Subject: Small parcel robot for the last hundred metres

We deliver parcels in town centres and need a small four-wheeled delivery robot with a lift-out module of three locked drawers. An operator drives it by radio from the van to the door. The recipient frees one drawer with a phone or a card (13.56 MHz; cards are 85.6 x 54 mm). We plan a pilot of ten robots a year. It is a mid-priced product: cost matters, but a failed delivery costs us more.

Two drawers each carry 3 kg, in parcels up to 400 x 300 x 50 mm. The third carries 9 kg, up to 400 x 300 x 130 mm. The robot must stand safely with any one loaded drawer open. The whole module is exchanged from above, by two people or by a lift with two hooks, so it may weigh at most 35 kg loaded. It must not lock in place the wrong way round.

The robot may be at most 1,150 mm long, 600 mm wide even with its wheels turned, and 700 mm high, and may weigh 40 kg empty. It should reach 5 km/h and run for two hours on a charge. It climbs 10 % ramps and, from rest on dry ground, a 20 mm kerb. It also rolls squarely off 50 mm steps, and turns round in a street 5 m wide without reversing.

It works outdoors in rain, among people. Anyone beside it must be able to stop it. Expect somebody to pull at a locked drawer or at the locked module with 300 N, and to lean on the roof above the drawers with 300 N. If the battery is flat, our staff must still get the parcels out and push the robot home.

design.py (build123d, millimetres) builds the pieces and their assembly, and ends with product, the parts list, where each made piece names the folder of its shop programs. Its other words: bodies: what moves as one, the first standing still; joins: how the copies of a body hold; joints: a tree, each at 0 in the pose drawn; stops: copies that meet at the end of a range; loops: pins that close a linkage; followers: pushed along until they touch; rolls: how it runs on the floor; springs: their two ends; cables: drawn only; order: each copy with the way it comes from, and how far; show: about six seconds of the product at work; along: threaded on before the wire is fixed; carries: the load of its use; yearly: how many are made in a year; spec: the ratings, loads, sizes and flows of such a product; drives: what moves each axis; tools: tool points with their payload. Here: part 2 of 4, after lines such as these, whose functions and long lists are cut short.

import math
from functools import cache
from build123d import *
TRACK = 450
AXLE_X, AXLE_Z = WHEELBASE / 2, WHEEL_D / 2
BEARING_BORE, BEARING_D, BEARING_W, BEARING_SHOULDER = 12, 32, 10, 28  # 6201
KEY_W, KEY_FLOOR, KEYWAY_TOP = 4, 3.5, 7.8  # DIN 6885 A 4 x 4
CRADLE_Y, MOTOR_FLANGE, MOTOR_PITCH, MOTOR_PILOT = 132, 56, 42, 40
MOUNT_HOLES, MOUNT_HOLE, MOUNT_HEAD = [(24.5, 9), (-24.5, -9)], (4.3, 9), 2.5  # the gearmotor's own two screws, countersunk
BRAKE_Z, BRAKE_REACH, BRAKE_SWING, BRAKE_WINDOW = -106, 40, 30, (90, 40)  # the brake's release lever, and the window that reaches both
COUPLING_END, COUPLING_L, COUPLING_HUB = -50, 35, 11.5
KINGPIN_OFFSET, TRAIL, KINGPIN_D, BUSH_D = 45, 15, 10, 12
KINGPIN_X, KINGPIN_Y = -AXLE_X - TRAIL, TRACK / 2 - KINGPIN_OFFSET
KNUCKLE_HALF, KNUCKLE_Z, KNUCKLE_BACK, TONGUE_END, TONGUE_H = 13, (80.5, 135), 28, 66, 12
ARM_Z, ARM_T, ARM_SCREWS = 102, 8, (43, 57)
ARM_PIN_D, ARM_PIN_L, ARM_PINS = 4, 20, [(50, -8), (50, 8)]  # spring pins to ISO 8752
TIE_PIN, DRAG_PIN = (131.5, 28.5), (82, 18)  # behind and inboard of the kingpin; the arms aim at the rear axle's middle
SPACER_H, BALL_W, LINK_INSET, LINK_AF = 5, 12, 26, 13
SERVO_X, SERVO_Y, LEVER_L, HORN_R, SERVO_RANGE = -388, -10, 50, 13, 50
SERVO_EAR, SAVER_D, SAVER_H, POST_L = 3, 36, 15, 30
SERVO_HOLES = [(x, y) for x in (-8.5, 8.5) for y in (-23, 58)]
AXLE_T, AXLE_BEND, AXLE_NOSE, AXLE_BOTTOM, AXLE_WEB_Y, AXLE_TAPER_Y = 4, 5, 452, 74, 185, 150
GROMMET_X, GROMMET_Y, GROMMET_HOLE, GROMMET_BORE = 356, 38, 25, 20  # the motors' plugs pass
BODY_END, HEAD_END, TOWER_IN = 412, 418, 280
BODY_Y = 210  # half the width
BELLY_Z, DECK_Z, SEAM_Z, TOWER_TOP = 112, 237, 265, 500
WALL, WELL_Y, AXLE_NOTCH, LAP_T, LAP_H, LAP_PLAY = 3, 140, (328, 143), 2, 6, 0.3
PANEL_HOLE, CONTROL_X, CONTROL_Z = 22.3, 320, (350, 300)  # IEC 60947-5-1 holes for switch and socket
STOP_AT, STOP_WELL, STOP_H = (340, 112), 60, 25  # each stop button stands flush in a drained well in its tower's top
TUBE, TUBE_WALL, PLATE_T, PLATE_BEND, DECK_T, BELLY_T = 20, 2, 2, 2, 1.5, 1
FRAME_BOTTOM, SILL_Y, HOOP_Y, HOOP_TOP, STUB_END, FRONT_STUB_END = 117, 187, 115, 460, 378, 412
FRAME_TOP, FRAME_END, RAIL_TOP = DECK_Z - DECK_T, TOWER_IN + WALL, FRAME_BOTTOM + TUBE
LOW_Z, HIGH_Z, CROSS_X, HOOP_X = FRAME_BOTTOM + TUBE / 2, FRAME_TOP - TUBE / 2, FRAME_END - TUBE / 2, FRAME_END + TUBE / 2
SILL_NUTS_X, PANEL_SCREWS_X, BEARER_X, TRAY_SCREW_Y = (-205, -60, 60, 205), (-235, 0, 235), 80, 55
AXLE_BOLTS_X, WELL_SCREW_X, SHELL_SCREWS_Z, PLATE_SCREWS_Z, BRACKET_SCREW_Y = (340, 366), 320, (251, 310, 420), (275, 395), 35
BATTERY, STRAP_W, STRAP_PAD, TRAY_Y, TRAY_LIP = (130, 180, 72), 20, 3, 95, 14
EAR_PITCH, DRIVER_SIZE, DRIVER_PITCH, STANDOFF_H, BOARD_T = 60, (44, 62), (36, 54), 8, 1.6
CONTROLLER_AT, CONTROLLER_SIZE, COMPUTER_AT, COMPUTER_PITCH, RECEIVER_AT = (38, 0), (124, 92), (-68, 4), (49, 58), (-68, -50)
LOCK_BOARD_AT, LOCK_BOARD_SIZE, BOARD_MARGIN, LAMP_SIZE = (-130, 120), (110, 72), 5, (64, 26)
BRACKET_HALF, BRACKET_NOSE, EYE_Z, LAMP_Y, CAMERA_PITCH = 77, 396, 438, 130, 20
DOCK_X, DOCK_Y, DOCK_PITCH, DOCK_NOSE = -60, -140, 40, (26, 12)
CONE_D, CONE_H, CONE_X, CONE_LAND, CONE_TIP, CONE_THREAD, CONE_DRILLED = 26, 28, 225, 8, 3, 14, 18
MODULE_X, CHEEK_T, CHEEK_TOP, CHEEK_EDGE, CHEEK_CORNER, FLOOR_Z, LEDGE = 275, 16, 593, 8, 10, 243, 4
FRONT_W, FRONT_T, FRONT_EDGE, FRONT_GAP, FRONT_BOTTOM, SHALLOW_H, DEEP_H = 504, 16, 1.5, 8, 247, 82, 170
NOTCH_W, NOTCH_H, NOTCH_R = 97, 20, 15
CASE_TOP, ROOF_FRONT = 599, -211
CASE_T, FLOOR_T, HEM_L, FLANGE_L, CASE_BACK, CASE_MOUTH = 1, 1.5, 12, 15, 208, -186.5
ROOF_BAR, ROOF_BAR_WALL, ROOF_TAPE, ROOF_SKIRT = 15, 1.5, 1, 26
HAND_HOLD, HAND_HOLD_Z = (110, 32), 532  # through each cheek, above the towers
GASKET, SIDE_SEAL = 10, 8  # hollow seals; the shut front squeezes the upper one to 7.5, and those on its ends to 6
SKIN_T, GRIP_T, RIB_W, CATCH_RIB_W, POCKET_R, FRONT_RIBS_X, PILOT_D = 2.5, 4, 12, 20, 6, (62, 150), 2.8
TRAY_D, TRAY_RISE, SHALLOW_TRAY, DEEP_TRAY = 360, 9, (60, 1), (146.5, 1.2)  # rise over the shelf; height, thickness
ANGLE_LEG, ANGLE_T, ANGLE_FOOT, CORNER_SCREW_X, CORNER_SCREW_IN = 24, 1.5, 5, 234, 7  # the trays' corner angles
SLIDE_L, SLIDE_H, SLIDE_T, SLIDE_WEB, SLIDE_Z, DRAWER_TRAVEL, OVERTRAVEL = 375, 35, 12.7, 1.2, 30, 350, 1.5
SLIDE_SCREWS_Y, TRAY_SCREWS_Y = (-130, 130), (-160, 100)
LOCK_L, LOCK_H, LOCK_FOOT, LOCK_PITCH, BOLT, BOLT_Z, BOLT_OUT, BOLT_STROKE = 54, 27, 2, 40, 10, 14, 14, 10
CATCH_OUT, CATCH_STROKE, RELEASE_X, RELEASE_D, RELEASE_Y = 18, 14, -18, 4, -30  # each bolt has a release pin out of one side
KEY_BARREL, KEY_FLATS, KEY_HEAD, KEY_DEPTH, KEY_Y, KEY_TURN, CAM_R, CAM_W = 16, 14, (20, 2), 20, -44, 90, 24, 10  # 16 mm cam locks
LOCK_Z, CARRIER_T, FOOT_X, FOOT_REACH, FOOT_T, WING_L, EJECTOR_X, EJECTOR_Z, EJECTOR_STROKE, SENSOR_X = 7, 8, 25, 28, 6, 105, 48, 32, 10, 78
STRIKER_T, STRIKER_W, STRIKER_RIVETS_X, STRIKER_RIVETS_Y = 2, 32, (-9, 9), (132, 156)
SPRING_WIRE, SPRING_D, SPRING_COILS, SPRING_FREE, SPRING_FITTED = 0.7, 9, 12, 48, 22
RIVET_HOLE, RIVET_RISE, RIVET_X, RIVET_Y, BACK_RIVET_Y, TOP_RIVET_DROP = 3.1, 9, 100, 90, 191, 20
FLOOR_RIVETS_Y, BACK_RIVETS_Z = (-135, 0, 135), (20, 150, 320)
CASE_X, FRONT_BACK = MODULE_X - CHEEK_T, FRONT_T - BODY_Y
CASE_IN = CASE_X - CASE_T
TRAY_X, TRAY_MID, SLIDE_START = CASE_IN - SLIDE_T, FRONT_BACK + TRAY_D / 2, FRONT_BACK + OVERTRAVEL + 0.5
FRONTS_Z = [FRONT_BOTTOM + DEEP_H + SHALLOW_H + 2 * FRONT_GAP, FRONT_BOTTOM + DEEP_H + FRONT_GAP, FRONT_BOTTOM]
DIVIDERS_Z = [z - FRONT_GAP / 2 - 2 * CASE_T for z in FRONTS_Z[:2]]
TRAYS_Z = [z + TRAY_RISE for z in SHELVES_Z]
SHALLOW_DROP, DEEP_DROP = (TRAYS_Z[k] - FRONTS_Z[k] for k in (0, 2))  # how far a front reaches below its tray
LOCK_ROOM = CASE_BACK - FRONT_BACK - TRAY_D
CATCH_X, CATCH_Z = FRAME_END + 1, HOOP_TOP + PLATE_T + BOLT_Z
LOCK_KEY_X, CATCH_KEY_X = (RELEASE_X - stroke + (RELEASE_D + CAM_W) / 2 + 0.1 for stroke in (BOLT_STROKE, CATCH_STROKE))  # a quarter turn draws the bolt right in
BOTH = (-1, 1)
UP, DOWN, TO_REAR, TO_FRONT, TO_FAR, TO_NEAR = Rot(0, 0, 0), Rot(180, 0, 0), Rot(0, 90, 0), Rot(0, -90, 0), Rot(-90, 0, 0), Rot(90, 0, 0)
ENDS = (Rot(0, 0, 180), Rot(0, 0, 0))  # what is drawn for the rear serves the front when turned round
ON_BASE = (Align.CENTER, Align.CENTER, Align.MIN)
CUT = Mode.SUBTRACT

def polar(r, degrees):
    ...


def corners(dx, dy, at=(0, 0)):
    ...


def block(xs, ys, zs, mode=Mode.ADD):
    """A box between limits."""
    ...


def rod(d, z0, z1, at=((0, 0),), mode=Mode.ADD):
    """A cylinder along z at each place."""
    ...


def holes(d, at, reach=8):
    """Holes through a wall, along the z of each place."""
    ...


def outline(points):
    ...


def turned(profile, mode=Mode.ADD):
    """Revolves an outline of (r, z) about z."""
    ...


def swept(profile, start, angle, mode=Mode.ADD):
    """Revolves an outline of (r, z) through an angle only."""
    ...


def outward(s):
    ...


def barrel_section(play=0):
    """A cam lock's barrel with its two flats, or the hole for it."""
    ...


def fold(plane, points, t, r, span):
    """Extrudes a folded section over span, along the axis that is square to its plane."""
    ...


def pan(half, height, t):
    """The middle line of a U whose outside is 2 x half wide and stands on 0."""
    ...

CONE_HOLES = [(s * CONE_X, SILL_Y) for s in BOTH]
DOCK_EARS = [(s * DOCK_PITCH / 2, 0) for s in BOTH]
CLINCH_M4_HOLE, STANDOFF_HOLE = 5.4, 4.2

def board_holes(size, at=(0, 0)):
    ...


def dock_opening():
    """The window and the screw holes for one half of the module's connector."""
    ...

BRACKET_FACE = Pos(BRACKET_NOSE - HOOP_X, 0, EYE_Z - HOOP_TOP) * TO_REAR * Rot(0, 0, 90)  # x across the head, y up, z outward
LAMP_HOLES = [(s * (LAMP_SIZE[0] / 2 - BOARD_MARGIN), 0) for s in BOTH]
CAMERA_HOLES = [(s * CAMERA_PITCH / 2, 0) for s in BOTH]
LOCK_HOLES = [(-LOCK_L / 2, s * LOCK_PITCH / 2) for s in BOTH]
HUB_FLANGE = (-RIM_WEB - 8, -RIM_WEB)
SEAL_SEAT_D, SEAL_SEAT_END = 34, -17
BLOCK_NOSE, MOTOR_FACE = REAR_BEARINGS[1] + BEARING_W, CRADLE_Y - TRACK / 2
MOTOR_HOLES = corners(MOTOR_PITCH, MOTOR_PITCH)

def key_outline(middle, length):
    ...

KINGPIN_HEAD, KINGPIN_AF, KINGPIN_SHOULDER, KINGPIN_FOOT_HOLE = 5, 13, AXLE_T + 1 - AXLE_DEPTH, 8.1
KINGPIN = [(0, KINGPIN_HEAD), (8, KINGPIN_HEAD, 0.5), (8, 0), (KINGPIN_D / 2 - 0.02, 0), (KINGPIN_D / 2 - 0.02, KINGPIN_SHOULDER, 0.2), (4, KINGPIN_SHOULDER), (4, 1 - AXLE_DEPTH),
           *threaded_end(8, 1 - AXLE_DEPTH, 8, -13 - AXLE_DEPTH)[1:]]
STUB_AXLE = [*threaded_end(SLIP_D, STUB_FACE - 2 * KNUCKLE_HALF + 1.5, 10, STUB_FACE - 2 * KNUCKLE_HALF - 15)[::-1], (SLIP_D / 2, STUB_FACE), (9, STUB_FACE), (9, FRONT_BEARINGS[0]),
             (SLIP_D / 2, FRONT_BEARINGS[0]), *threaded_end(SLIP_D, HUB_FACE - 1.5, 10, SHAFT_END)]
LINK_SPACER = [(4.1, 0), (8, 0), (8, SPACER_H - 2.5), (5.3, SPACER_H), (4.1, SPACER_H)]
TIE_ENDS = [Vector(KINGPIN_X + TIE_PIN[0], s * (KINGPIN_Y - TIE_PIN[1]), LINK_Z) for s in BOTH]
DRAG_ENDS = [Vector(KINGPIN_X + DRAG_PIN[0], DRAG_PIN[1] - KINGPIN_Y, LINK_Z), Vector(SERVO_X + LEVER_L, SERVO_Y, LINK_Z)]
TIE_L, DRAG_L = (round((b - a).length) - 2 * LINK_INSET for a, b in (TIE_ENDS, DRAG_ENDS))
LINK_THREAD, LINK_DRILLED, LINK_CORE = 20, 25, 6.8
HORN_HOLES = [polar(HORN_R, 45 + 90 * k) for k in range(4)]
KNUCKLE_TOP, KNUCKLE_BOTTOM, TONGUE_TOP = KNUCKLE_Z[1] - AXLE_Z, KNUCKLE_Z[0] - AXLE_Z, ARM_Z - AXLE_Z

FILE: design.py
KNUCKLE = [(-KNUCKLE_HALF, KNUCKLE_BOTTOM), (KNUCKLE_BACK, KNUCKLE_BOTTOM), (KNUCKLE_BACK, TONGUE_TOP - TONGUE_H), (TONGUE_END, TONGUE_TOP - TONGUE_H), (TONGUE_END, TONGUE_TOP),
           (KNUCKLE_BACK, TONGUE_TOP), (KNUCKLE_BACK, KNUCKLE_TOP - 15), (KNUCKLE_HALF, KNUCKLE_TOP), (-KNUCKLE_HALF, KNUCKLE_TOP)]


def knuckle_outline():
    with BuildSketch() as sketch:
        Polygon(*KNUCKLE, align=None)
        fillet(sketch.vertices().filter_by(lambda v: v.X == KNUCKLE_BACK and TONGUE_TOP - TONGUE_H <= v.Y <= TONGUE_TOP), 5.5)
    return sketch.sketch


@cache
def make_knuckle():
    """The same on both sides. The origin lies on the kingpin, at the axle's height."""
    with BuildPart() as part:
        extrude(Plane.XZ * knuckle_outline(), amount=KNUCKLE_HALF, both=True)
        with Locations(Pos(0, 0, KNUCKLE_TOP), Pos(0, 0, KNUCKLE_BOTTOM) * DOWN):
            CounterSinkHole(BUSH_D / 2, BUSH_D / 2 + 0.5, KNUCKLE_TOP, 90)
        with Locations(Pos(TRAIL, KNUCKLE_HALF) * TO_FAR, Pos(TRAIL, -KNUCKLE_HALF) * TO_NEAR):
            CounterSinkHole(BEARING_BORE / 2, BEARING_BORE / 2 + 0.5, KNUCKLE_HALF + 1, 90)
        holes(6, [(x, 0) for x in ARM_SCREWS], TONGUE_H)
        holes(ARM_PIN_D, ARM_PINS, TONGUE_H)
    return part.part


@cache
def make_kingpin():
    with BuildPart() as part:
        turned(KINGPIN)
        for s in BOTH:
            block((-10, 10), (s * KINGPIN_AF / 2, s * 10), (0, KINGPIN_HEAD), CUT)
    return part.part


@cache
def make_stub_axle():
    with BuildPart() as part:
        turned(STUB_AXLE)
    return part.part


@cache
def make_steering_arm():
    """Its end, with the tie rod's joint, hangs under the belly behind the wheel. Two pins key it to the knuckle. Turned over, it serves the far side."""
    (tx, ty), (dx, dy), start = TIE_PIN, DRAG_PIN, ARM_SCREWS[0] - 9
    with BuildPart() as part:
        with BuildSketch() as sketch:
            Polygon((start, -KNUCKLE_HALF), (ARM_SCREWS[1] + 3, -KNUCKLE_HALF), (tx + 14, ty - 9), (tx + 14, ty + 12), (dx - 7, dy + 11), (ARM_SCREWS[1], KNUCKLE_HALF), (start, KNUCKLE_HALF), align=None)
            fillet(sketch.vertices(), 6)
        extrude(amount=ARM_T, dir=(0, 0, 1))
        holes(6.6, [(x, 0) for x in ARM_SCREWS])
        holes(ARM_PIN_D, ARM_PINS)
        holes(8, [TIE_PIN, DRAG_PIN])
    return part.part


@cache
def make_servo_lever():
    with BuildPart() as part:
        with BuildSketch():
            Circle(HORN_R + 7)
            SlotCenterPoint((LEVER_L / 2, 0), (LEVER_L, 0), 22)
        extrude(amount=ARM_T)
        holes(4.5, HORN_HOLES)
        holes(8, [(0, 0), (LEVER_L, 0)])
    return part.part


def link_bar(length):
    """Hexagon bar along x, tapped M8 at both ends."""
    with BuildPart() as part:
        with BuildSketch(Plane.YZ):
            RegularPolygon(LINK_AF / 2, 6, major_radius=False)
        extrude(amount=length / 2, both=True)
        ends = [Pos(length / 2, 0) * TO_REAR, Pos(-length / 2, 0) * TO_FRONT]
        holes(8, ends, LINK_THREAD)
        holes(LINK_CORE, ends, LINK_DRILLED)
    return part.part


@cache
def make_tie_rod():
    return link_bar(TIE_L)


@cache
def make_drag_link():
    return link_bar(DRAG_L)


@cache
def make_cradle_strut():
    """Ties the cradle's ears together, so that the wheels' load can't spread them."""
    return link_bar(2 * CRADLE_Y)


@cache
def make_link_spacer():
    with BuildPart() as part:
        turned(LINK_SPACER)
    return part.part


# ================================================================ module case: z = 0 is the top of its floor, unless said
CASE_H, SIDE_FLANGE_END = CHEEK_TOP - FLOOR_Z, SLIDE_START + SLIDE_L
WALL_H, ROOF_BARS_Y = CASE_TOP - CASE_T - ROOF_TAPE - FLOOR_Z, (CASE_MOUTH + ROOF_BAR / 2, 0)
FLOOR_RIVETS = [(s * (CASE_X - RIVET_RISE), y) for s in BOTH for y in FLOOR_RIVETS_Y] + [(s * RIVET_X, CASE_BACK - 14) for s in BOTH]
SIDE_RIVETS = [(s * RIVET_Y, z - FLOOR_Z) for z in (DIVIDERS_Z[0] + RIVET_RISE, DIVIDERS_Z[1] + RIVET_RISE, CASE_TOP - TOP_RIVET_DROP) for s in BOTH] + [(BACK_RIVET_Y, z) for z in BACK_RIVETS_Z]
REAR_RIVETS = [(s * RIVET_X, z - FLOOR_Z) for z in (DIVIDERS_Z[0] + RIVET_RISE, DIVIDERS_Z[1] + RIVET_RISE, CASE_TOP - RIVET_RISE) for s in BOTH]
SLIDE_HOLES = [(y, z + SLIDE_Z - FLOOR_Z) for z in TRAYS_Z for y in SLIDE_SCREWS_Y]
LOCK_STUDS = [(s * LOCK_PITCH / 2, LOCK_Z + LOCK_L / 2) for s in BOTH]
STUD_HOLES = [(x, z - FLOOR_Z + y) for z in TRAYS_Z for x, y in LOCK_STUDS]
FOOT_HOLES = [(s * FOOT_X, CASE_BACK - FOOT_REACH) for s in BOTH]
KEY_HOLES = [(KEY_Y, z - FLOOR_Z + LOCK_Z - LOCK_KEY_X) for z in TRAYS_Z]
CHEEK_DRAINS = [(s * (CASE_X + 6), y) for s in BOTH for y in (-168, -68, 68, 168)]


def hem(edge, level, t, way):
    """Ends a sheet's middle line in an open hem. The sheet lies at level and reaches to edge; the hem folds toward way."""
    crown = edge - math.copysign(t / 2, edge)
    return [(crown - math.copysign(HEM_L, edge), level + 3 * t * way), (crown, level + 3 * t * way), (crown, level)]


@cache
def make_case_floor():
    """Stands on its two hems; the front one shows as a ledge under the drawers."""
    level = -FLOOR_T / 2
    with BuildPart() as part:
        fold(Plane.YZ, hem(-BODY_Y - LEDGE, level, FLOOR_T, -1) + hem(BODY_Y + LEDGE, level, FLOOR_T, -1)[::-1], FLOOR_T, FLOOR_T, (-MODULE_X, MODULE_X))
        holes(CONE_D + 0.6, CONE_HOLES, FLOOR_T)
        holes(RIVET_HOLE, FLOOR_RIVETS, FLOOR_T)
        holes(CLINCH_M4_HOLE, FOOT_HOLES, FLOOR_T)
        holes(6, CHEEK_DRAINS, FLOOR_T)
        dock_opening()
    return part.part


def case_side(left=False):
    """x = 0 is its outer face. It is flat up to its front edge, so the slides run out freely; the roof's bars rest in its notches."""
    t = CASE_T
    with BuildPart() as part:
        block((-t, 0), (1 - BODY_Y, CASE_BACK + t), (3 * t, WALL_H))
        for y in ROOF_BARS_Y:
            block((-t, 0), (y - ROOF_BAR / 2 - 0.2, y + ROOF_BAR / 2 + 0.2), (WALL_H - ROOF_BAR, WALL_H), CUT)
        fold(Plane.XZ, [(-t / 2, FLANGE_L), (-t / 2, t / 2), (-FLANGE_L, t / 2)], t, t, (FLOOR_RIVETS_Y[0] - 12, FLOOR_RIVETS_Y[-1] + 12))
        holes(RIVET_HOLE, [(-RIVET_RISE, y) for y in FLOOR_RIVETS_Y])
        holes(RIVET_HOLE, [Pos(0, y, z) * TO_REAR for y, z in SIDE_RIVETS])
        holes(3.8, [Pos(0, y, z) * TO_REAR for y, z in SLIDE_HOLES])
        if left:
            mirror(about=Plane.YZ, mode=Mode.REPLACE)
    return part.part


@cache
def make_right_case_side():
    return case_side()


@cache
def make_left_case_side():
    return case_side(left=True)


@cache
def make_case_back():
    """y = 0 is its inner face."""
    t = CASE_T
    with BuildPart() as part:
        fold(Plane.XY, [(x, y + t) for x, y in pan(CASE_IN, SIDE_FLANGE_END + 2 - CASE_BACK - t, t)], t, t, (3 * t, WALL_H))
        fold(Plane.YZ, [(t / 2, FLANGE_L), (t / 2, t / 2), (-TUBE, t / 2)], t, t, (TUBE - CONE_X, CONE_X - TUBE))
        holes(RIVET_HOLE, [(x, y - CASE_BACK) for x, y in FLOOR_RIVETS[-2:]])
        holes(RIVET_HOLE, [Pos(s * CASE_IN, BACK_RIVET_Y - CASE_BACK, z) * TO_REAR for s in BOTH for z in BACK_RIVETS_Z])
        holes(RIVET_HOLE, [Pos(x, 0, z) * TO_FAR for x, z in REAR_RIVETS])
        holes(4, [Pos(x, 0, z) * TO_FAR for x, z in STUD_HOLES])
        extrude([Pos(x, 0, z) * TO_FAR * barrel_section(0.3).face() for x, z in KEY_HOLES], amount=2 * t, both=True, mode=CUT)
        holes(STANDOFF_HOLE, [Pos(x, 0, z) * TO_FAR for x, z in board_holes(LOCK_BOARD_SIZE, LOCK_BOARD_AT)])
    return part.part


@cache
def make_divider():
    """z = 0 is its underside. Its hem shows in the gap between two fronts; its rear corners are cut away for the cables, and its rear edge for the locks' studs."""
    t, wide = CASE_T, CASE_X - 5 * CASE_T
    with BuildPart() as part:
        fold(Plane.XZ, pan(CASE_IN, FLANGE_L, t), t, t, (CASE_MOUTH, SIDE_FLANGE_END - 1))
        fold(Plane.YZ, hem(2 - BODY_Y, t / 2, t, 1) + [(0, t / 2)], t, t, (-wide, wide))
        for span in ((45 - CASE_IN, -35), (35, CASE_IN - 45)):
            fold(Plane.YZ, [(0, t / 2), (CASE_BACK - t / 2, t / 2), (CASE_BACK - t / 2, FLANGE_L)], t, t, span)
        block((-35, 35), (0, CASE_BACK - 19), (0, t))
        holes(CLINCH_M4_HOLE, FOOT_HOLES)
        holes(RIVET_HOLE, [Pos(x, y, RIVET_RISE) * TO_REAR for x, y in corners(2 * CASE_IN, 2 * RIVET_Y)])
        holes(RIVET_HOLE, [Pos(s * RIVET_X, CASE_BACK, RIVET_RISE) * TO_FAR for s in BOTH])
    return part.part


@cache
def make_case_top():
    """z = 0 is its upper face. It sheds rain outside the case all round: its skirts lap over sides and back, and its front edge over the top drawer."""
    t, wide, rear = CASE_T, CASE_IN - 1.5, CASE_BACK + 1.5 * CASE_T
    with BuildPart() as part:
        fold(Plane.XZ, pan(CASE_X + t, -ROOF_SKIRT, t), t, t, (ROOF_FRONT, CASE_BACK - 1.5))
        fold(Plane.YZ, [(0, -t / 2), (rear, -t / 2), (rear, -FLANGE_L)], t, t, (-wide, wide))
        holes(RIVET_HOLE, [Pos(x, y, -TOP_RIVET_DROP) * TO_REAR for x, y in corners(2 * CASE_X, 2 * RIVET_Y)])
        holes(RIVET_HOLE, [Pos(s * RIVET_X, CASE_BACK, -RIVET_RISE) * TO_FAR for s in BOTH])
    return part.part


@cache
def make_roof_bar():
    """Spans from side to side under the roof, and bears 600 N at its middle."""
    with BuildPart() as part:
        with BuildSketch(Plane.YZ):
            Rectangle(ROOF_BAR, ROOF_BAR)
            Rectangle(ROOF_BAR - 2 * ROOF_BAR_WALL, ROOF_BAR - 2 * ROOF_BAR_WALL, mode=CUT)
        extrude(amount=CASE_X, both=True)
    return part.part


@cache
def make_roof_tape():
    with BuildPart() as part:
        Box(2 * CASE_IN, ROOF_BAR, ROOF_TAPE, align=ON_BASE)
    return part.part


def between_ribs(half, ribs):
    """The spans of pockets from -half to half, with a rib at each (place, width)."""
    edges = [-half, *[x + s * width / 2 for x, width in ribs for s in BOTH], half]
    return list(zip(edges[::2], edges[1::2]))


def pockets(spans, low, high):
    with BuildSketch() as sketch:
        for a, b in spans:
            with Locations((a, low)):
                RectangleRounded(b - a, high - low, POCKET_R, align=Align.MIN)
    return sketch.sketch


# The cheek's pockets are open at the foot, where what the roof sheds into them drains through the floor.
HOLD_HALF, HOLD_LOW = HAND_HOLD[0] / 2, HAND_HOLD_Z - FLOOR_Z
CHEEK_POCKETS = [  # spans, lower end, upper end, depth
    (between_ribs(BODY_Y - 11, ((SLIDE_SCREWS_Y[0], RIB_W), (0, 2 * HOLD_HALF + 16), (SLIDE_SCREWS_Y[1], RIB_W))), -8, CASE_H - 11, CHEEK_T - SKIN_T),
    (between_ribs(HOLD_HALF + 25, [(0, CATCH_RIB_W)]), -8, HOLD_LOW - 8, CHEEK_T - SKIN_T),
    ([(-BODY_Y - 8, BODY_Y + 8)], CASE_TOP - ROOF_SKIRT - FLOOR_Z - 1, CASE_H + 8, CASE_T + 0.3),  # room for the roof's skirt
    ([(-HOLD_HALF, HOLD_HALF)], HOLD_LOW, HOLD_LOW + HAND_HOLD[1], CHEEK_T + 0.3),  # the hand hold, which also takes a lift's hook
]
CATCH_POCKET = (BOLT + 1.4, BOLT + 4, 11, CATCH_Z - FLOOR_Z - BOLT / 2 - 0.8)  # 4 less than its width, high, deep, its lower edge
CHEEK_PILOT, FRONT_PILOT = 12.5, 10.5


def cheek_outline():
    with BuildSketch() as sketch:
        Rectangle(2 * BODY_Y, CASE_H, align=(Align.CENTER, Align.MIN))
        fillet(sketch.vertices().group_by(Axis.Y)[-1], CHEEK_CORNER)
    return sketch.sketch


def catch_pocket():
    with BuildSketch() as sketch:
        with Locations((0, CATCH_POCKET[3])):
            RectangleRounded(CATCH_POCKET[0] + 4, CATCH_POCKET[1], 2, align=(Align.CENTER, Align.MIN))
    return sketch.sketch


@cache
def make_cheek():
    """x across the robot, y up, z outward from the case."""
    with BuildPart() as part:
        extrude(cheek_outline(), amount=CHEEK_T)
        fillet(part.faces().sort_by(Axis.Z)[-1].edges().filter_by(lambda e: e.center().Y > 1), CHEEK_EDGE)
        for *pocket, depth in CHEEK_POCKETS:
            extrude(pockets(*pocket), amount=depth, mode=CUT)
        extrude(Pos(0, 0, CHEEK_T) * catch_pocket(), amount=-CATCH_POCKET[2], mode=CUT)
        holes(PILOT_D, SLIDE_HOLES, CHEEK_PILOT)
    return part.part


# ================================================================ drawers
STRIKER_RIVETS = [(x, y) for x in STRIKER_RIVETS_X for y in STRIKER_RIVETS_Y]
FRONT_SPANS = between_ribs(CORNER_SCREW_X - RIB_W / 2, sorted((s * x, RIB_W) for x in FRONT_RIBS_X for s in BOTH))


def front_screws(tray):
    """Places on a tray's front wall, from its underside."""
    return [(s * x, z) for s in BOTH for x, z in zip(FRONT_RIBS_X, (16, tray[0] - HEM_L - 8))]


def angle_height(tray):
    return tray[0] - HEM_L - 3 - ANGLE_FOOT


def corner_screws(tray):
    """Those that also pass a corner angle, and so hang the front on the side walls."""
    return [(s * CORNER_SCREW_X, ANGLE_FOOT + z) for s in BOTH for z in (CORNER_SCREW_IN, angle_height(tray) - CORNER_SCREW_IN)]


def front_outline(height):
    with BuildSketch() as sketch:
        Rectangle(FRONT_W, height, align=(Align.CENTER, Align.MIN))
        RectangleRounded(NOTCH_W, 2 * NOTCH_H, NOTCH_R, mode=CUT)
        fillet(sketch.vertices().filter_by(lambda v: v.Y < 1 or v.Y > NOTCH_H + 1), 2)
    return sketch.sketch


def front_pockets(height, tray, drop):
    """Each set of pockets with its depth. The skin is thicker over the notch, where fingers pull; the reader's cable comes in at the end, clear of the corner screws."""
    low, high = (z + drop for _, z in corner_screws(tray)[:2])
    way = (high + 8, height - FRONT_GAP) if height == SHALLOW_H else (low + 8, high - 8)
    ends = between_ribs(FRONT_W / 2 - SKIN_T, [(0, 2 * (CORNER_SCREW_X - 20))])
    return [(pockets(FRONT_SPANS[:2] + FRONT_SPANS[3:], 6, height - FRONT_GAP), FRONT_T - WALL), (pockets(FRONT_SPANS[2:3], 6, height - FRONT_GAP), FRONT_T - GRIP_T), (pockets(ends, *way), FRONT_T - WALL)]


def drawer_front(height, tray, drop):
    """y up from its lower edge, z outward from the tray. Its back is hollow: fingers hook behind the notch, and the reader lies there."""
    with BuildPart() as part:
        extrude(front_outline(height), amount=FRONT_T)
        fillet(part.faces().sort_by(Axis.Z)[-1].edges(), FRONT_EDGE)
        for sketch, depth in front_pockets(height, tray, drop):
            extrude(sketch, amount=depth, mode=CUT)
        holes(PILOT_D, [(x, z + drop) for x, z in front_screws(tray) + corner_screws(tray)], FRONT_PILOT)
    return part.part


@cache
def make_shallow_front():
    return drawer_front(SHALLOW_H, SHALLOW_TRAY, SHALLOW_DROP)


@cache
def make_deep_front():
    return drawer_front(DEEP_H, DEEP_TRAY, DEEP_DROP)


def hemmed_pan(half, height, t):
    wall = [(x, z) for z, x in hem(height, t / 2 - half, t, 1)] + [(t / 2 - half, t / 2)]
    return wall + [(-x, z) for x, z in wall[::-1]]


def drawer_tray(height, t):
    """All four upper edges are hemmed, since hands reach over them."""
    across, along = TRAY_X - 5 * t, TRAY_D / 2 - 5 * t
    with BuildPart() as part:
        fold(Plane.XZ, hemmed_pan(TRAY_X, height, t), t, t, (-along, along))
        fold(Plane.YZ, hemmed_pan(TRAY_D / 2, height, t), t, t, (-across, across))
        holes(4.5, [Pos(s * TRAY_X, y - TRAY_MID, SLIDE_Z) * TO_REAR for s in BOTH for y in TRAY_SCREWS_Y])
        holes(3.8, [Pos(x, -TRAY_D / 2, z) * TO_FAR for x, z in front_screws((height, t)) + corner_screws((height, t))])
        holes(RIVET_HOLE, [(x, y - TRAY_MID) for x, y in STRIKER_RIVETS])
    return part.part


@cache
def make_shallow_tray():
    return drawer_tray(*SHALLOW_TRAY)


@cache
def make_deep_tray():
    return drawer_tray(*DEEP_TRAY)


def corner_angle(tray):
    """Spot-welded into a corner of its tray. Its legs run along x and y from its heel; turned over, it serves the other hand."""
    t, half = ANGLE_T, angle_height(tray) / 2
    with BuildPart() as part:
        fold(Plane.XY, [(ANGLE_LEG, t / 2), (t / 2, t / 2), (t / 2, ANGLE_LEG)], t, t, (-half, half))
        holes(3.8, [Pos(TRAY_X - tray[1] - CORNER_SCREW_X, 0, s * (half - CORNER_SCREW_IN)) * TO_FAR for s in BOTH])
    return part.part


@cache
def make_shallow_angle():
    return corner_angle(SHALLOW_TRAY)


@cache
def make_deep_angle():
    return corner_angle(DEEP_TRAY)


# The lock's parts share an origin on the case's back, level with the tray's underside: x along the robot, y up, z toward the drawer.
# A pull on a locked drawer runs through corner angles, side walls, tray floor, striker, bolt and carrier into the shelf
EJECTOR_COLLAR = (SPRING_FITTED, SPRING_FITTED + 3)
EJECTOR = [(0, 2), (3.3, 2, 0.8), (3.3, EJECTOR_COLLAR[0]), (6, EJECTOR_COLLAR[0]), (6, EJECTOR_COLLAR[1]), (4, EJECTOR_COLLAR[1]), (4, LOCK_ROOM, 1), (0, LOCK_ROOM)]
SENSOR_HALF, SENSOR_HOLES = 3.2, [(s * 4.75, -15) for s in BOTH]  # across, and below its button
BUTTON_COLLAR, BUTTON_TRAVEL = (-9, -8.2), (-3, 3)


@cache
def make_striker():
    """A tongue under the tray's floor, in the robot's axes. The bolt drops 5 past it into its window, and lifts 3 clear."""
    bolt, start = CASE_BACK - CARRIER_T - BOLT_Z, STRIKER_RIVETS_Y[0] - 8
    with BuildPart() as part:
        with BuildSketch():
            with Locations((0, start)):
                RectangleRounded(STRIKER_W, bolt + BOLT / 2 + 6 - start, 3, align=(Align.CENTER, Align.MIN))
            with Locations((0, bolt + BOLT / 2)):
                Rectangle(BOLT + 3, BOLT + 2, align=(Align.CENTER, Align.MAX), mode=CUT)
        extrude(amount=-STRIKER_T)
        holes(RIVET_HOLE, STRIKER_RIVETS)
    return part.part

@cache
def make_lock_carrier():
    """A seat for the lock, with two feet on the shelf, and walls between and beside them that keep wires from the bolt and its release pin; a barrel for the ejector, and a post for the switch."""
    barrel, stop, sole, half = (EJECTOR_X, EJECTOR_Z), EJECTOR_COLLAR[1] + EJECTOR_STROKE, -TRAY_RISE, FOOT_X + 7
    with BuildPart() as part:
        with BuildSketch():
            with Locations((0, LOCK_Z + LOCK_L / 2)):
                RectangleRounded(2 * half, LOCK_L, 2)
            with Locations((0, EJECTOR_Z)):
                RectangleRounded(SENSOR_X + 12, 27, 4, align=(Align.MIN, Align.CENTER))
        extrude(amount=CARRIER_T)
        for s in BOTH:
            across = (s * (STRIKER_W / 2 + 2), s * half)
            block(across, (sole + 1.5, LOCK_Z + 11), (2.5, 14))
            block(across, (sole + 1.5, sole + FOOT_T), (2.5, LOCK_ROOM))
            block(across, (sole, sole + FOOT_T), (FOOT_REACH - 6.5, LOCK_ROOM))
        block((-STRIKER_W / 2 - 2, STRIKER_W / 2 + 2), (sole, -STRIKER_T - 0.8), (LOCK_ROOM - 4, LOCK_ROOM))
        block((-WING_L, -STRIKER_W / 2 - 2), (sole, FOOT_T), (LOCK_ROOM - OVERTRAVEL - 5, LOCK_ROOM - OVERTRAVEL - 1))
        holes(4.5, [Pos(s * FOOT_X, sole, FOOT_REACH) * TO_FAR for s in BOTH])
        rod(19, 0, stop + WALL, [barrel])
        turn = [(0, 0), (6.9, 0), (6.3, 0.6), (6.3, stop), (4.3, stop), (4.3, stop + WALL), (0, stop + WALL)]
        revolve(Pos(barrel) * (Plane.XZ * outline(turn)), Axis((*barrel, 0), (0, 0, 1)), mode=CUT)
        block((SENSOR_X - 9, SENSOR_X + 9), (EJECTOR_Z - SENSOR_HALF - 9, EJECTOR_Z - SENSOR_HALF), (0, LOCK_ROOM - 10))
        holes(1.7, [Pos(SENSOR_X + x, EJECTOR_Z, LOCK_ROOM + z) * TO_FAR for x, z in SENSOR_HOLES], 14)
        holes(4.5, LOCK_STUDS, CARRIER_T)
    return part.part


@cache
def make_ejector():
    with BuildPart() as part:
        turned(EJECTOR)
    return part.part


@cache
def make_ejector_spring():
    """Pushes with 8 N on the shut drawer, and with 5 N at the end of its stroke."""
    with BuildPart() as part:
        rod(SPRING_D, 0, SPRING_FITTED)
        rod(SPRING_D - 2 * SPRING_WIRE, 0, SPRING_FITTED, mode=CUT)
    return part.part


# ================================================================ circuit boards
# Where each keyed socket stands on its board, from the board's middle.
CONTROLLER_SOCKETS = {"near drive": (41, -39), "far drive": (19, -39), "near driver": (1, -39), "far driver": (-13.5, -39), "contactor": (-27, -39), "supply": (-39, -39),
                      "module": (52, -22), "servo": (52, -10), "stop": (52, 2), "battery": (52, 14), "front stop": (52, 26), "rear head": (36, 39), "front head": (10, 39), "receiver": (-36, 39), "computer": (-52, 4)}
LOCK_BOARD_SOCKETS = {"reader 1": (-34, 29), "reader 2": (-17, 29), "reader 3": (-44, 0), "lock 1": (8, 29), "lock 2": (28, 29), "lock 3": (28, -29), "dock": (-20, -29)}
LAMP_SOCKET = (0, -7)


def bare_board(size, drilled):
    with BuildPart() as part:
        with BuildSketch():
            RectangleRounded(*size, 3)
        extrude(amount=BOARD_T)
        holes(3.2, drilled)
    return part.part


@cache
def make_controller_board():
    return bare_board(CONTROLLER_SIZE, board_holes(CONTROLLER_SIZE))


@cache
def make_lock_board():
    return bare_board(LOCK_BOARD_SIZE, board_holes(LOCK_BOARD_SIZE))


@cache
def make_lamp_board():
    return bare_board(LAMP_SIZE, LAMP_HOLES)


# ================================================================ standard parts
CAP_HEADS = {4: (7, 3), 5: (8.5, 4), 8: (13, 6)}  # ISO 4762: head, key
BUTTON_HEADS = {2.5: (4.7, 1.4, 1.5), 3: (5.7, 1.65, 2), 4: (7.6, 2.2, 2.5), 5: (9.5, 2.75, 3), 6: (10.5, 3.3, 4)}  # ISO 7380: head, height, key
PAN_HEADS = {2.2: (4.2, 1.8), 3.5: (6.6, 2.9)}
LOCKNUTS = {4: (7, 3.2, 5), 5: (8, 4.7, 6.2), 8: (13, 6.8, 9.2), 10: (16, 8.4, 11.4)}  # ISO 10511: across flats, hexagon, height


def hexagon(af, z0, z1, mode=Mode.ADD):
    extrude(Pos(0, 0, z0) * outline([polar(af / math.sqrt(3), 60 * k) for k in range(6)]), amount=z1 - z0, dir=(0, 0, 1), mode=mode)


@cache
def cap_screw(d, length):
    head, key = CAP_HEADS[d]
    with BuildPart() as part:
        turned([(0, -length), (d / 2, -length, 0.5), (d / 2, 0), (head / 2, 0), (head / 2, d, 0.4), (0, d)])
        hexagon(key, 0.45 * d, d, CUT)
    return part.part


@cache
def button_screw(d, length):
    head, high, key = BUTTON_HEADS[d]
    with BuildPart() as part:
        turned([(0, -length), (d / 2, -length, 0.12 * d), (d / 2, 0), (head / 2, 0), (head / 2, 0.15 * high), (0.42 * head, 0.55 * high), (0.26 * head, high), (0, high)])
        hexagon(key, 0.4 * high, high, CUT)
    return part.part


@cache
def make_mount_screw():
    """ISO 10642 M4 x 10."""
    with BuildPart() as part:
        turned([(0, -10), (2, -10, 0.4), (2, -MOUNT_HEAD), (MOUNT_HOLE[1] / 2, 0), (0, 0)])
        hexagon(2.5, -1.8, 0, CUT)
    return part.part


@cache
def make_lever_post():
    """A shoulder screw to ISO 7379; z = 0 is the end of its shoulder."""
    with BuildPart() as part:
        turned([(0, -13), (4, -13, 0.6), (4, 0), (KINGPIN_D / 2 - 0.01, 0), (KINGPIN_D / 2 - 0.01, POST_L), (8, POST_L), (8, POST_L + 7, 0.5), (0, POST_L + 7)])
        hexagon(5, POST_L + 2.5, POST_L + 7, CUT)
    return part.part


@cache
def tapping_screw(d, length):
    head, high = PAN_HEADS[d]
    with BuildPart() as part:
        turned([(0, -length), (0.1 * d, -length), (d / 2, 0.8 * d - length), (d / 2, 0), (head / 2, 0), (head / 2, high, 0.4 * high), (0, high)])
        with Locations((0, 0, high)), PolarLocations(0, 2, 0, 180):
            Box(0.55 * head, 0.12 * head, high, mode=CUT)
    return part.part


@cache
def set_screw(d, length):
    with BuildPart() as part:
        turned([(0, -length), (d / 2, -length, 0.5), (d / 2, 0), (0, 0)])
        hexagon(d / 2, -0.4 * length, 0, CUT)
    return part.part


@cache
def nut(d, af, high, collar=0):
    with BuildPart() as part:
        hexagon(af, 0, high)
        if collar:
            rod(0.94 * af, high, collar)
        rod(d, 0, max(high, collar), mode=CUT)
    return part.part


@cache
def ring(bore, *steps):
    """Washers, bushes, standoffs and clinch nuts; each step is (diameter, from, to)."""
    with BuildPart() as part:
        for step in steps:
            rod(*step)
        if bore:
            holes(bore, [(0, 0)], 30)
    return part.part


@cache
def rivet_nut(d, hole, head, length):
    with BuildPart() as part:
        turned([(d / 2, 0), (head / 2, 0), (hole / 2, (hole - head) / 2), (hole / 2, -length), (d / 2, -length)])
    return part.part


@cache
def rivet(grip):
    with BuildPart() as part:
        turned([(0, 1.8), (1.5, 1.3), (2.6, 0), (1.5, 0), (1.5, -grip), (2.6, -grip), (1.5, -grip - 1.3), (0, -grip - 1.8)])
    return part.part


@cache
def make_bearing_outer():
    """The outer ring with its seals, which lie a little below the faces."""
    with BuildPart() as part:
        turned([(9.3, 0.3), (13, 0.3), (13, 0), (BEARING_D / 2, 0, 0.4), (BEARING_D / 2, BEARING_W, 0.4), (13, BEARING_W), (13, BEARING_W - 0.3), (9.3, BEARING_W - 0.3)])
    return part.part


@cache
def make_e_clip():
    with BuildPart() as part:
        rod(20, 0, 1.2)
        holes(10, [(0, 0)])
        extrude(outline([(0, -4.2), (3, -4.2), (11, -6.5), (11, 6.5), (3, 4.2), (0, 4.2)]), amount=2, both=True, mode=CUT)
    return part.part


@cache
def parallel_key(middle, length):
    with BuildPart() as part:
        extrude(key_outline(middle, length), amount=KEY_W, dir=(1, 0, 0))
    return part.part


# ================================================================ bought units
MOTOR_L, MOTOR_SHAFT, MOTOR_GLAND = 121, 19, (-30, 0, GROMMET_Y - CRADLE_Y)
BRAKE_ARC = 14


def brake_lever_section(reach, play=0):
    """(r, z) of the release lever: a foot that runs in the brake's housing, and a handle."""
    half = [(18 - play, 4 + play), (21 + play, 4 + play), (21 + play, 2 + play), (reach, 2 + play)]
    return [(r, BRAKE_Z + z) for r, z in half] + [(r, BRAKE_Z - z) for r, z in half[::-1]]


@cache
def make_gearmotor():
    """Planetary gear, motor, brake and encoder in line, behind a square flange. Its two leads leave a gland, and end in plugs."""
    with BuildPart() as part:
        with BuildSketch():
            RectangleRounded(MOTOR_FLANGE, MOTOR_FLANGE, 5)
        extrude(amount=-8)
        turned([(0, 6), (MOTOR_PILOT / 2 - 0.03, 6, 0.5), (MOTOR_PILOT / 2 - 0.03, -1), (26, -1), (26, -42, 1), (23.5, -42), (23.5, -98), (25, -98), (25, -114, 1), (19, -114), (19, -MOTOR_L, 1), (0, -MOTOR_L)])
        block((MOTOR_GLAND[0], -20), (-6, 6), (MOTOR_GLAND[2] - 6, MOTOR_GLAND[2] + 6))
        swept(brake_lever_section(26, 0.1), -(BRAKE_SWING + BRAKE_ARC) / 2, BRAKE_SWING + BRAKE_ARC, CUT)
        rod(12.1, -10, 6, mode=CUT)
        rod(18.2, -10.1, -3.9, mode=CUT)
        rod(5, -8, 0, MOTOR_HOLES, CUT)
        rod(4, -8, 0, MOUNT_HOLES, CUT)
    return part.part


@cache
def make_brake_lever():
    """Thrown over, it holds the brake open, and the robot can be pushed."""
    with BuildPart() as part:
        swept(brake_lever_section(BRAKE_REACH), -(BRAKE_SWING + BRAKE_ARC) / 2, BRAKE_ARC)
    return part.part


@cache
def make_gearmotor_shaft():
    with BuildPart() as part:
        turned([(0, -10), (9, -10), (9, -4), (6, -4), (6, MOTOR_SHAFT, 0.5), (0, MOTOR_SHAFT)])
        extrude(key_outline(MOTOR_SHAFT - 5.5, 10), amount=KEY_W, dir=(1, 0, 0))
    return part.part


def jaws(count, start, inner, z0, z1):
    for k in range(count):
        swept([(inner, z0), (15, z0), (15, z1), (inner, z1)], start + 360 * k / count - 15, 30)


@cache
def make_coupling_hub():
    with BuildPart() as part:
        rod(30, 0, COUPLING_HUB)
        jaws(3, 0, 8, COUPLING_HUB, COUPLING_L - COUPLING_HUB - 1)
        rod(BEARING_BORE, 0, COUPLING_HUB, mode=CUT)
        block((0, KEYWAY_TOP), (-KEY_W / 2, KEY_W / 2), (0, COUPLING_HUB), CUT)
        rod(4, 0, 16, [Pos(0, 0, COUPLING_HUB / 2) * TO_FRONT], CUT)
    return part.part


@cache
def make_coupling_spider():
    with BuildPart() as part:
        rod(15.6, COUPLING_HUB, COUPLING_L - COUPLING_HUB)
        jaws(6, 30, 7, COUPLING_HUB, COUPLING_L - COUPLING_HUB)
    return part.part


@cache
def make_v_ring():
    """It is drawn free: its bore 1 under the hub's seat, its lip 0.8 into the bearing block's face."""
    r = (SEAL_SEAT_D - 1) / 2
    with BuildPart() as part:
        turned([(r, HUB_FLANGE[0]), (r + 4, HUB_FLANGE[0]), (r + 4, -15.5), (r + 1.5, -16.3), (r + 5, BLOCK_NOSE - 0.2), (r + 5, BLOCK_NOSE - 0.8), (r + 4, BLOCK_NOSE - 0.8), (r, SEAL_SEAT_END + 0.5)])
    return part.part


SERVO_FACE, SERVO_Z, SPLINE_AF = -17, RAIL_TOP + AXLE_T + SERVO_EAR, 6.8
SAVER_Z, SAVER_SOCKET = ARM_Z + ARM_T, 8
SAVER_SCREW = Pos(0, 0, SAVER_H - SAVER_SOCKET / 2) * Rot(0, 0, 30) * TO_REAR


@cache
def make_servo():
    """It hangs head down; z = 0 is the upper face of its ears."""
    with BuildPart() as part:
        block((-15, 15), (-15, 50), (SERVO_FACE, 31))
        fillet(part.edges().filter_by(Axis.Z), 2)
        block((-15, 15), (-28, 63), (-SERVO_EAR, 0))
        block((-6, 6), (32, 44), (31, 35))
        holes(4.5, SERVO_HOLES)
        rod(8.1, SERVO_FACE, -8, mode=CUT)
        rod(14.2, -12.1, -7.9, mode=CUT)
    return part.part


@cache
def make_servo_output():
    top = SAVER_Z + SAVER_H - SERVO_Z
    with BuildPart() as part:
        turned([(0, top), (4, top), (4, -12), (7, -12), (7, -8), (0, -8)])
        hexagon(SPLINE_AF, top - SAVER_SOCKET, top)
    return part.part


@cache
def make_servo_saver():
    """A sprung cam between the spline and the lever's flange. It gives way to a blow on a wheel before the servo's gears do, and centres itself again."""
    with BuildPart() as part:
        turned([(4.5, 0), (SAVER_D / 2, 0, 0.5), (SAVER_D / 2, SAVER_H - 7, 0.5), (12, SAVER_H - 7), (12, SAVER_H, 0.5), (0, SAVER_H), (0, 6), (4.5, 6)])
        hexagon(SPLINE_AF + 0.02, SAVER_H - SAVER_SOCKET, SAVER_H, CUT)
        rod(4, 0, SAVER_H - 7, HORN_HOLES, CUT)
        rod(4, 0, SAVER_D, [SAVER_SCREW], CUT)
    return part.part


@cache
def make_rod_end():
    """SA8 to ISO 12240-4, its shank along x."""
    with BuildPart() as part:
        rod(24, -4.5, 4.5)
        rod(8, 9, 42, [TO_REAR])
        Sphere(8, mode=CUT)
    return part.part


@cache
def make_rod_end_ball():
    with BuildPart() as part:
        Sphere(7.95)
        Box(20, 20, BALL_W, mode=Mode.INTERSECT)
        holes(8.02, [(0, 0)])
    return part.part


SLIDE_ACCESS, SLIDE_TAPPED = ([(y - SLIDE_START, 0) for y in ys] for ys in (SLIDE_SCREWS_Y, TRAY_SCREWS_Y))


@cache
def make_slide_outer():
    """x runs back from its front end, z away from the wall. Its closed rear end and the latch stop the runner."""
    t, h = SLIDE_WEB, SLIDE_H / 2
    with BuildPart() as part:
        block((0, SLIDE_L), (-h, h), (0, 9.5))
        block((0, SLIDE_L - t), (t - h, h - t), (t, 8.3), CUT)
        block((0, SLIDE_L - t), (-13, 13), (t, 9.5), CUT)
        for s in BOTH:
            block((0, SLIDE_L), (13 * s, h * s), (0, 3.1))
        holes(4, SLIDE_ACCESS, t)
    return part.part


@cache
def make_slide_latch():
    """The end stop. It swings aside as the runner is pushed in, and for taking the drawer out."""
    with BuildPart() as part:
        block((0, 4), (5.5, 9.5), (SLIDE_WEB, 7))
    return part.part


@cache
def make_slide_runner():
    """The inner rail."""
    end = SLIDE_L - SLIDE_WEB - OVERTRAVEL
    with BuildPart() as part:
        block((0, end), (-12, 12), (3.2, SLIDE_T))
        block((0, end), (-16.2, 16.2), (3.2, 8.2))
        block((0, end), (-10.8, 10.8), (0, SLIDE_T - 3), CUT)
        for s in BOTH:
            block((DRAWER_TRAVEL + 4, DRAWER_TRAVEL + 8), (5 * s, 11 * s), (3.2, SLIDE_T))
        holes(9, SLIDE_ACCESS, SLIDE_T)
        holes(4, SLIDE_TAPPED, SLIDE_T)
    return part.part


BOLT_COLLAR, BOLT_TAIL, LOCK_SOCKET = (-14, -10), -26, (-LOCK_L - 5, 0, BOLT_Z)


@cache
def lock_case(stroke):
    """Its foot lies on z = 0, and the bolt leaves the face at x = 0."""
    with BuildPart() as part:
        block((-LOCK_L, 0), (-13.5, 13.5), (0, LOCK_H))
        block((12 - LOCK_L, -12), (-LOCK_PITCH / 2 - 5, LOCK_PITCH / 2 + 5), (0, LOCK_FOOT))
        block((LOCK_SOCKET[0], -LOCK_L), (-4, 4), (BOLT_Z - 3, BOLT_Z + 3))
        holes(4.5, LOCK_HOLES)
        with Locations((0, 0, BOLT_Z)):
            block((BOLT_TAIL - stroke - 2, 0), (-BOLT / 2 - 0.1, BOLT / 2 + 0.1), (-BOLT / 2 - 0.1, BOLT / 2 + 0.1), CUT)
            block((BOLT_COLLAR[0] - stroke, BOLT_COLLAR[1]), (-7.1, 7.1), (-7.1, 7.1), CUT)
            block((RELEASE_X - stroke - 3, RELEASE_X + 3), (RELEASE_Y, 0), (-2.5, 2.5), CUT)
    return part.part


def bolt(*nose):
    """A square bolt with its collar and its release pin; nose is the outline of its end, from below."""
    with BuildPart() as part:
        with Locations((0, 0, BOLT_Z)):
            block(BOLT_COLLAR, (-7, 7), (-7, 7))
        extrude(Pos(0, 0, BOLT_Z) * (Plane.XZ * outline([(BOLT_TAIL, -BOLT / 2), *nose, (BOLT_TAIL, BOLT / 2)])), amount=BOLT / 2, both=True)
        rod(RELEASE_D, RELEASE_Y, 0, [Pos(RELEASE_X, 0, BOLT_Z) * TO_FAR])
    return part.part


@cache
def make_lock_bolt():
    """Bevelled toward what closes on it, flat toward what it holds."""
    return bolt((BOLT_OUT, -BOLT / 2), (BOLT_OUT, 0.5 - BOLT / 2), (BOLT_OUT - BOLT, BOLT / 2))


@cache
def make_catch_bolt():
    """Square-ended and 9 deep in the cheek: a blade finds no slope on it."""
    return bolt((CATCH_OUT, -BOLT / 2, 1), (CATCH_OUT, BOLT / 2))


# A key lock's parts share an origin under its head; z points out of the panel.
CAM_Z, PLUG_D, PLUG_SQUARE = (-KEY_DEPTH - 2.5, -KEY_DEPTH - 0.5), 11, 6


@cache
def make_key_lock():
    with BuildPart() as part:
        turned([(0, 0), (KEY_HEAD[0] / 2, 0), (KEY_HEAD[0] / 2, KEY_HEAD[1], 0.8), (0, KEY_HEAD[1])])
        extrude(barrel_section(), amount=-KEY_DEPTH)
        holes(PLUG_D + 0.1, [(0, 0)], KEY_DEPTH)
        swept([(5, -12.1), (6.6, -12.1), (6.6, -7.9), (5, -7.9)], 0, KEY_TURN + 30, CUT)
    return part.part


@cache
def make_key_plug():
    """Its lug stops it after a quarter turn."""
    with BuildPart() as part:
        rod(PLUG_D, CAM_Z[1], KEY_HEAD[1])
        swept([(5, -12), (6.5, -12), (6.5, -8), (5, -8)], 0, 30)
        block((-PLUG_SQUARE / 2, PLUG_SQUARE / 2), (-PLUG_SQUARE / 2, PLUG_SQUARE / 2), (CAM_Z[0] + 0.3, CAM_Z[1]))
        block((-3.5, 3.5), (-1, 1), (-6, KEY_HEAD[1]), CUT)
        rod(4, CAM_Z[0], CAM_Z[0] + 8, mode=CUT)
    return part.part


@cache
def make_key_cam():
    with BuildPart() as part:
        with BuildSketch(Plane.XY.offset(CAM_Z[0])):
            SlotCenterPoint(((CAM_R - CAM_W / 2) / 2, 0), (0, 0), CAM_W)
            Rectangle(PLUG_SQUARE + 0.1, PLUG_SQUARE + 0.1, mode=CUT)
        extrude(amount=CAM_Z[1] - CAM_Z[0])
    return part.part


@cache
def make_drawer_switch():
    """z = 0 is the tip of its button, when the shut drawer presses that in."""
    with BuildPart() as part:
        block((-10, 10), (-SENSOR_HALF, SENSOR_HALF), (-19, -4))
        block((-6, 6), (-2, 2), (-24, -19))
        rod(3.1, -8, 0, mode=CUT)
        rod(4.2, BUTTON_COLLAR[0] + BUTTON_TRAVEL[0], BUTTON_COLLAR[1] + BUTTON_TRAVEL[1], mode=CUT)
        holes(2.4, [Pos(x, 0, z) * TO_FAR for x, z in SENSOR_HOLES])
    return part.part


@cache
def make_switch_button():
    return ring(0, (4, *BUTTON_COLLAR), (3, BUTTON_COLLAR[1], 0))


@cache
def make_reader():
    with BuildPart() as part:
        block((-21.5, 21.5), (-20, 20), (-2.5, 0))
        block((-4, 4), (-4, 4), (-3.7, 0))
        block((-18, -12), (-6, 6), (-5, 0))
    return part.part


@cache
def hollow_seal(length, thick):
    """Along x, drawn free; it is squeezed toward y = 0."""
    with BuildPart() as part:
        with BuildSketch(Plane.YZ), Locations((thick / 2, 0)):
            RectangleRounded(thick, GASKET, 2)
        extrude(amount=length / 2, both=True)
    return part.part


@cache
def make_dock_half():
    """Spring pins on the deck's half, flat lands on the module's; z = 0 is the face of its flange."""
    with BuildPart() as part:
        block((-DOCK_PITCH / 2 - 5, DOCK_PITCH / 2 + 5), (-8, 8), (-5, 0))
        block((-DOCK_NOSE[0] / 2, DOCK_NOSE[0] / 2), (-DOCK_NOSE[1] / 2, DOCK_NOSE[1] / 2), (0, (FLOOR_Z - FRAME_TOP) / 2))
        holes(3, DOCK_EARS)
    return part.part


BATTERY_SOCKET, GAUGE_SOCKET = ((BATTERY[0] / 2 + 8, y, 56) for y in (22, -30))


@cache
def make_battery():
    x, y, z = BATTERY_SOCKET
    with BuildPart() as part:
        Box(*BATTERY, align=ON_BASE)
        fillet(part.edges(), 4)
        block((0, x), (y - 22, y + 8), (z - 5, z + 5))
        rod(10, 0, x, [Pos(0, *GAUGE_SOCKET[1:]) * TO_REAR])
    return part.part


@cache
def make_strap_pad():
    """Drawn free; the strap squeezes it by a third."""
    with BuildPart() as part:
        Box(BATTERY[0] - 20, STRAP_W, 1.5 * STRAP_PAD, align=(Align.CENTER, Align.CENTER, Align.MAX))
    return part.part


def potted_unit(width, height, terminals):
    """A body between two ears, with its terminals on top."""
    Box(width, EAR_PITCH - 12, height, align=ON_BASE)
    Box(14, EAR_PITCH + 12, 3, align=ON_BASE)
    holes(4.5, [(0, s * EAR_PITCH / 2) for s in BOTH])
    with Locations(*[(x, y, height) for x, y in terminals]):
        Box(10, 10, TERMINAL_H, align=ON_BASE)


TERMINAL_H, FUSE_H, CONTACTOR_H, CONVERTER_H, POLES = 4, 16, 30, 20, [(0, -16), (0, 16)]


@cache
def make_fuse_holder():
    with BuildPart() as part:
        potted_unit(24, FUSE_H, POLES)
    return part.part


@cache
def make_contactor():
    with BuildPart() as part:
        potted_unit(30, CONTACTOR_H, [*POLES, (0, 0)])
    return part.part


@cache
def make_converter():
    with BuildPart() as part:
        potted_unit(44, CONVERTER_H, POLES)
        with Locations(*[(s * x, 0, CONVERTER_H) for s in BOTH for x in (10, 15, 20)]):
            Box(2, EAR_PITCH - 12, 3, align=ON_BASE)
    return part.part


@cache
def make_motor_driver():
    """An H-bridge board with its heat sink, capacitors, screw terminals and signal socket."""
    with BuildPart() as part:
        Box(*DRIVER_SIZE, BOARD_T, align=ON_BASE)
        holes(3.2, corners(*DRIVER_PITCH))
        block((-18, 4), (-14, 14), (0, 5))
        for x in range(-18, 4, 5):
            block((x, x + 2), (-14, 14), (0, 18))
        rod(10, 0, 16, [(13, -7), (13, 7)])
        block((-11, 11), (20, 29), (0, 12))
        block((-5, 5), (-28, -22), (0, 9))
    return part.part


@cache
def make_computer():
    with BuildPart() as part:
        block((-28, 28), (-32.5, 52.5), (0, BOARD_T))
        holes(2.7, corners(*COMPUTER_PITCH))
        block((-10, 10), (-14, 8), (0, 9))
        block((-4, 4), (-31, -23), (0, 5))
        for x in (-26, -8, 10):
            block((x, x + 15), (35, 52.5), (0, 16))
    return part.part


@cache
def make_receiver():
    with BuildPart() as part:
        Box(42, 22, 12, align=ON_BASE)
        fillet(part.edges().filter_by(Axis.Z), 2)
    return part.part


@cache
def make_camera():
    with BuildPart() as part:
        Box(30, 30, 7, align=ON_BASE)
        turned([(0, 0), (7, 0), (7, 11), (9, 11), (9, 15, 0.5), (6.5, 15), (6.5, 14), (0, 14.5)])
        holes(3, CAMERA_HOLES, 6)
    return part.part


CONTROL_DEPTH = 40


def panel_control(head):
    """A 22 mm barrel behind the panel at z = 0, and the outline of what stands in front."""
    turned([(0, -CONTROL_DEPTH), (9, -CONTROL_DEPTH), (9, -16), (11, -16), (11, 0), (14.5, 0), (14.5, 3, 0.8), *head])


@cache
def make_stop_button():
    with BuildPart() as part:
        panel_control([(9, 3), (9, 13), (19, 15), (19, 22, 2), (10, 24), (0, STOP_H)])
    return part.part


@cache
def make_range_sensor():
    with BuildPart() as part:
        panel_control([(0, 3)])
    return part.part


@cache
def make_main_switch():
    """A cam switch. Its barrel comes through the panel from behind, and its nut sits outside."""
    with BuildPart() as part:
        block((-21.5, 21.5), (-21.5, 21.5), (-CONTROL_DEPTH, -WALL))
        turned([(0, -WALL), (11, -WALL), (11, 7, 1), (0, 7)])
        block((-3, 3), (-9, 9), (7, 17))
    return part.part


@cache
def make_charge_socket():
    with BuildPart() as part:
        panel_control([(12.5, 3), (12.5, 10, 1.5), (0, 10)])
    return part.part


# ================================================================ where every copy stands
def on(frames, *spots):
    """Each spot in each frame."""
    return [frame * (spot if isinstance(spot, Location) else Pos(spot)) for frame in frames for spot in spots]


def level(points, z, way=UP):
    return [Pos(x, y, z) * way for x, y in points]


def tube_holes(tubes, tube, kind):
    return on(tubes, *[Location(Plane(Vector(x, 0, 0) + Vector(face) * TUBE / 2, z_dir=face)) for x, face, *size in tube[1] if tuple(size) == kind])


def along(a, b):
    """A frame at a whose x points to b."""
    return Location(Plane(a, x_dir=b - a, z_dir=(0, 0, 1)))


ACROSS = Rot(0, 0, 90)
WHEELS = [Pos(e * AXLE_X, s * TRACK / 2, AXLE_Z) * outward(s) for e in BOTH for s in BOTH]  # front near, front far, rear near, rear far
FRONT_WHEELS, REAR_WHEELS = WHEELS[:2], WHEELS[2:]
KINGPINS = [Pos(KINGPIN_X, s * KINGPIN_Y) for s in BOTH]
PINS = [Pos(p) for p in (*TIE_ENDS, *DRAG_ENDS)]
LINK_ENDS = [along(a, b) for ends in (TIE_ENDS, DRAG_ENDS) for a, b in (ends, ends[::-1])]
SERVO, CRADLE, TRAY = Pos(SERVO_X, SERVO_Y, SERVO_Z), Pos(AXLE_X, 0, RAIL_TOP), Pos(0, 0, RAIL_TOP)
TOWER_PLATE = Location(Plane((-FRAME_END - TUBE, 0, sum(PLATE_SCREWS_Z) / 2), x_dir=(0, -1, 0), z_dir=(-1, 0, 0)))
BRACKETS = on(ENDS, (HOOP_X, 0, HOOP_TOP))
LAMPS = on(on(BRACKETS, BRACKET_FACE), *[(s * LAMP_Y, 0, STANDOFF_H - PLATE_T) for s in BOTH])
TOWERS, END_SHELLS = on(ENDS, (TOWER_IN, 0, SEAM_Z)), on(ENDS, (TOWER_IN, 0, BELLY_Z))
CONTROLS = [Pos(CONTROL_X, BODY_Y, z) * TO_FAR for z in CONTROL_Z]
CASE = Pos(0, 0, FLOOR_Z)
LOCKS = [Pos(0, CASE_BACK, z) * TO_NEAR for z in TRAYS_Z]
FRONTS = [Pos(0, FRONT_BACK, z) * TO_NEAR for z in FRONTS_Z]
SLIDES = [Location(Plane((s * CASE_IN, SLIDE_START, z + SLIDE_Z), x_dir=(0, 1, 0), z_dir=(-s, 0, 0))) for z in TRAYS_Z for s in BOTH]
LOCK_BOARD = Pos(LOCK_BOARD_AT[0], CASE_BACK + CASE_T - STANDOFF_H, FLOOR_Z + LOCK_BOARD_AT[1]) * TO_NEAR
TRAY_KINDS, FRONT_HEIGHTS, DROPS = zip(*[(SHALLOW_TRAY, SHALLOW_H, SHALLOW_DROP)] * 2, (DEEP_TRAY, DEEP_H, DEEP_DROP))
READER_X, READER_DROP = -205, 32
PANEL_SPOTS = [(x, z) for z in (LOW_Z, HIGH_Z) for x in PANEL_SCREWS_X]

places = {}
places["Sill"] = [Pos(0, s * SILL_Y, z) * end * way for z, way, ends in ((LOW_Z, DOWN, ENDS[::-1]), (HIGH_Z, UP, ENDS)) for s, end in zip(BOTH, ends)]
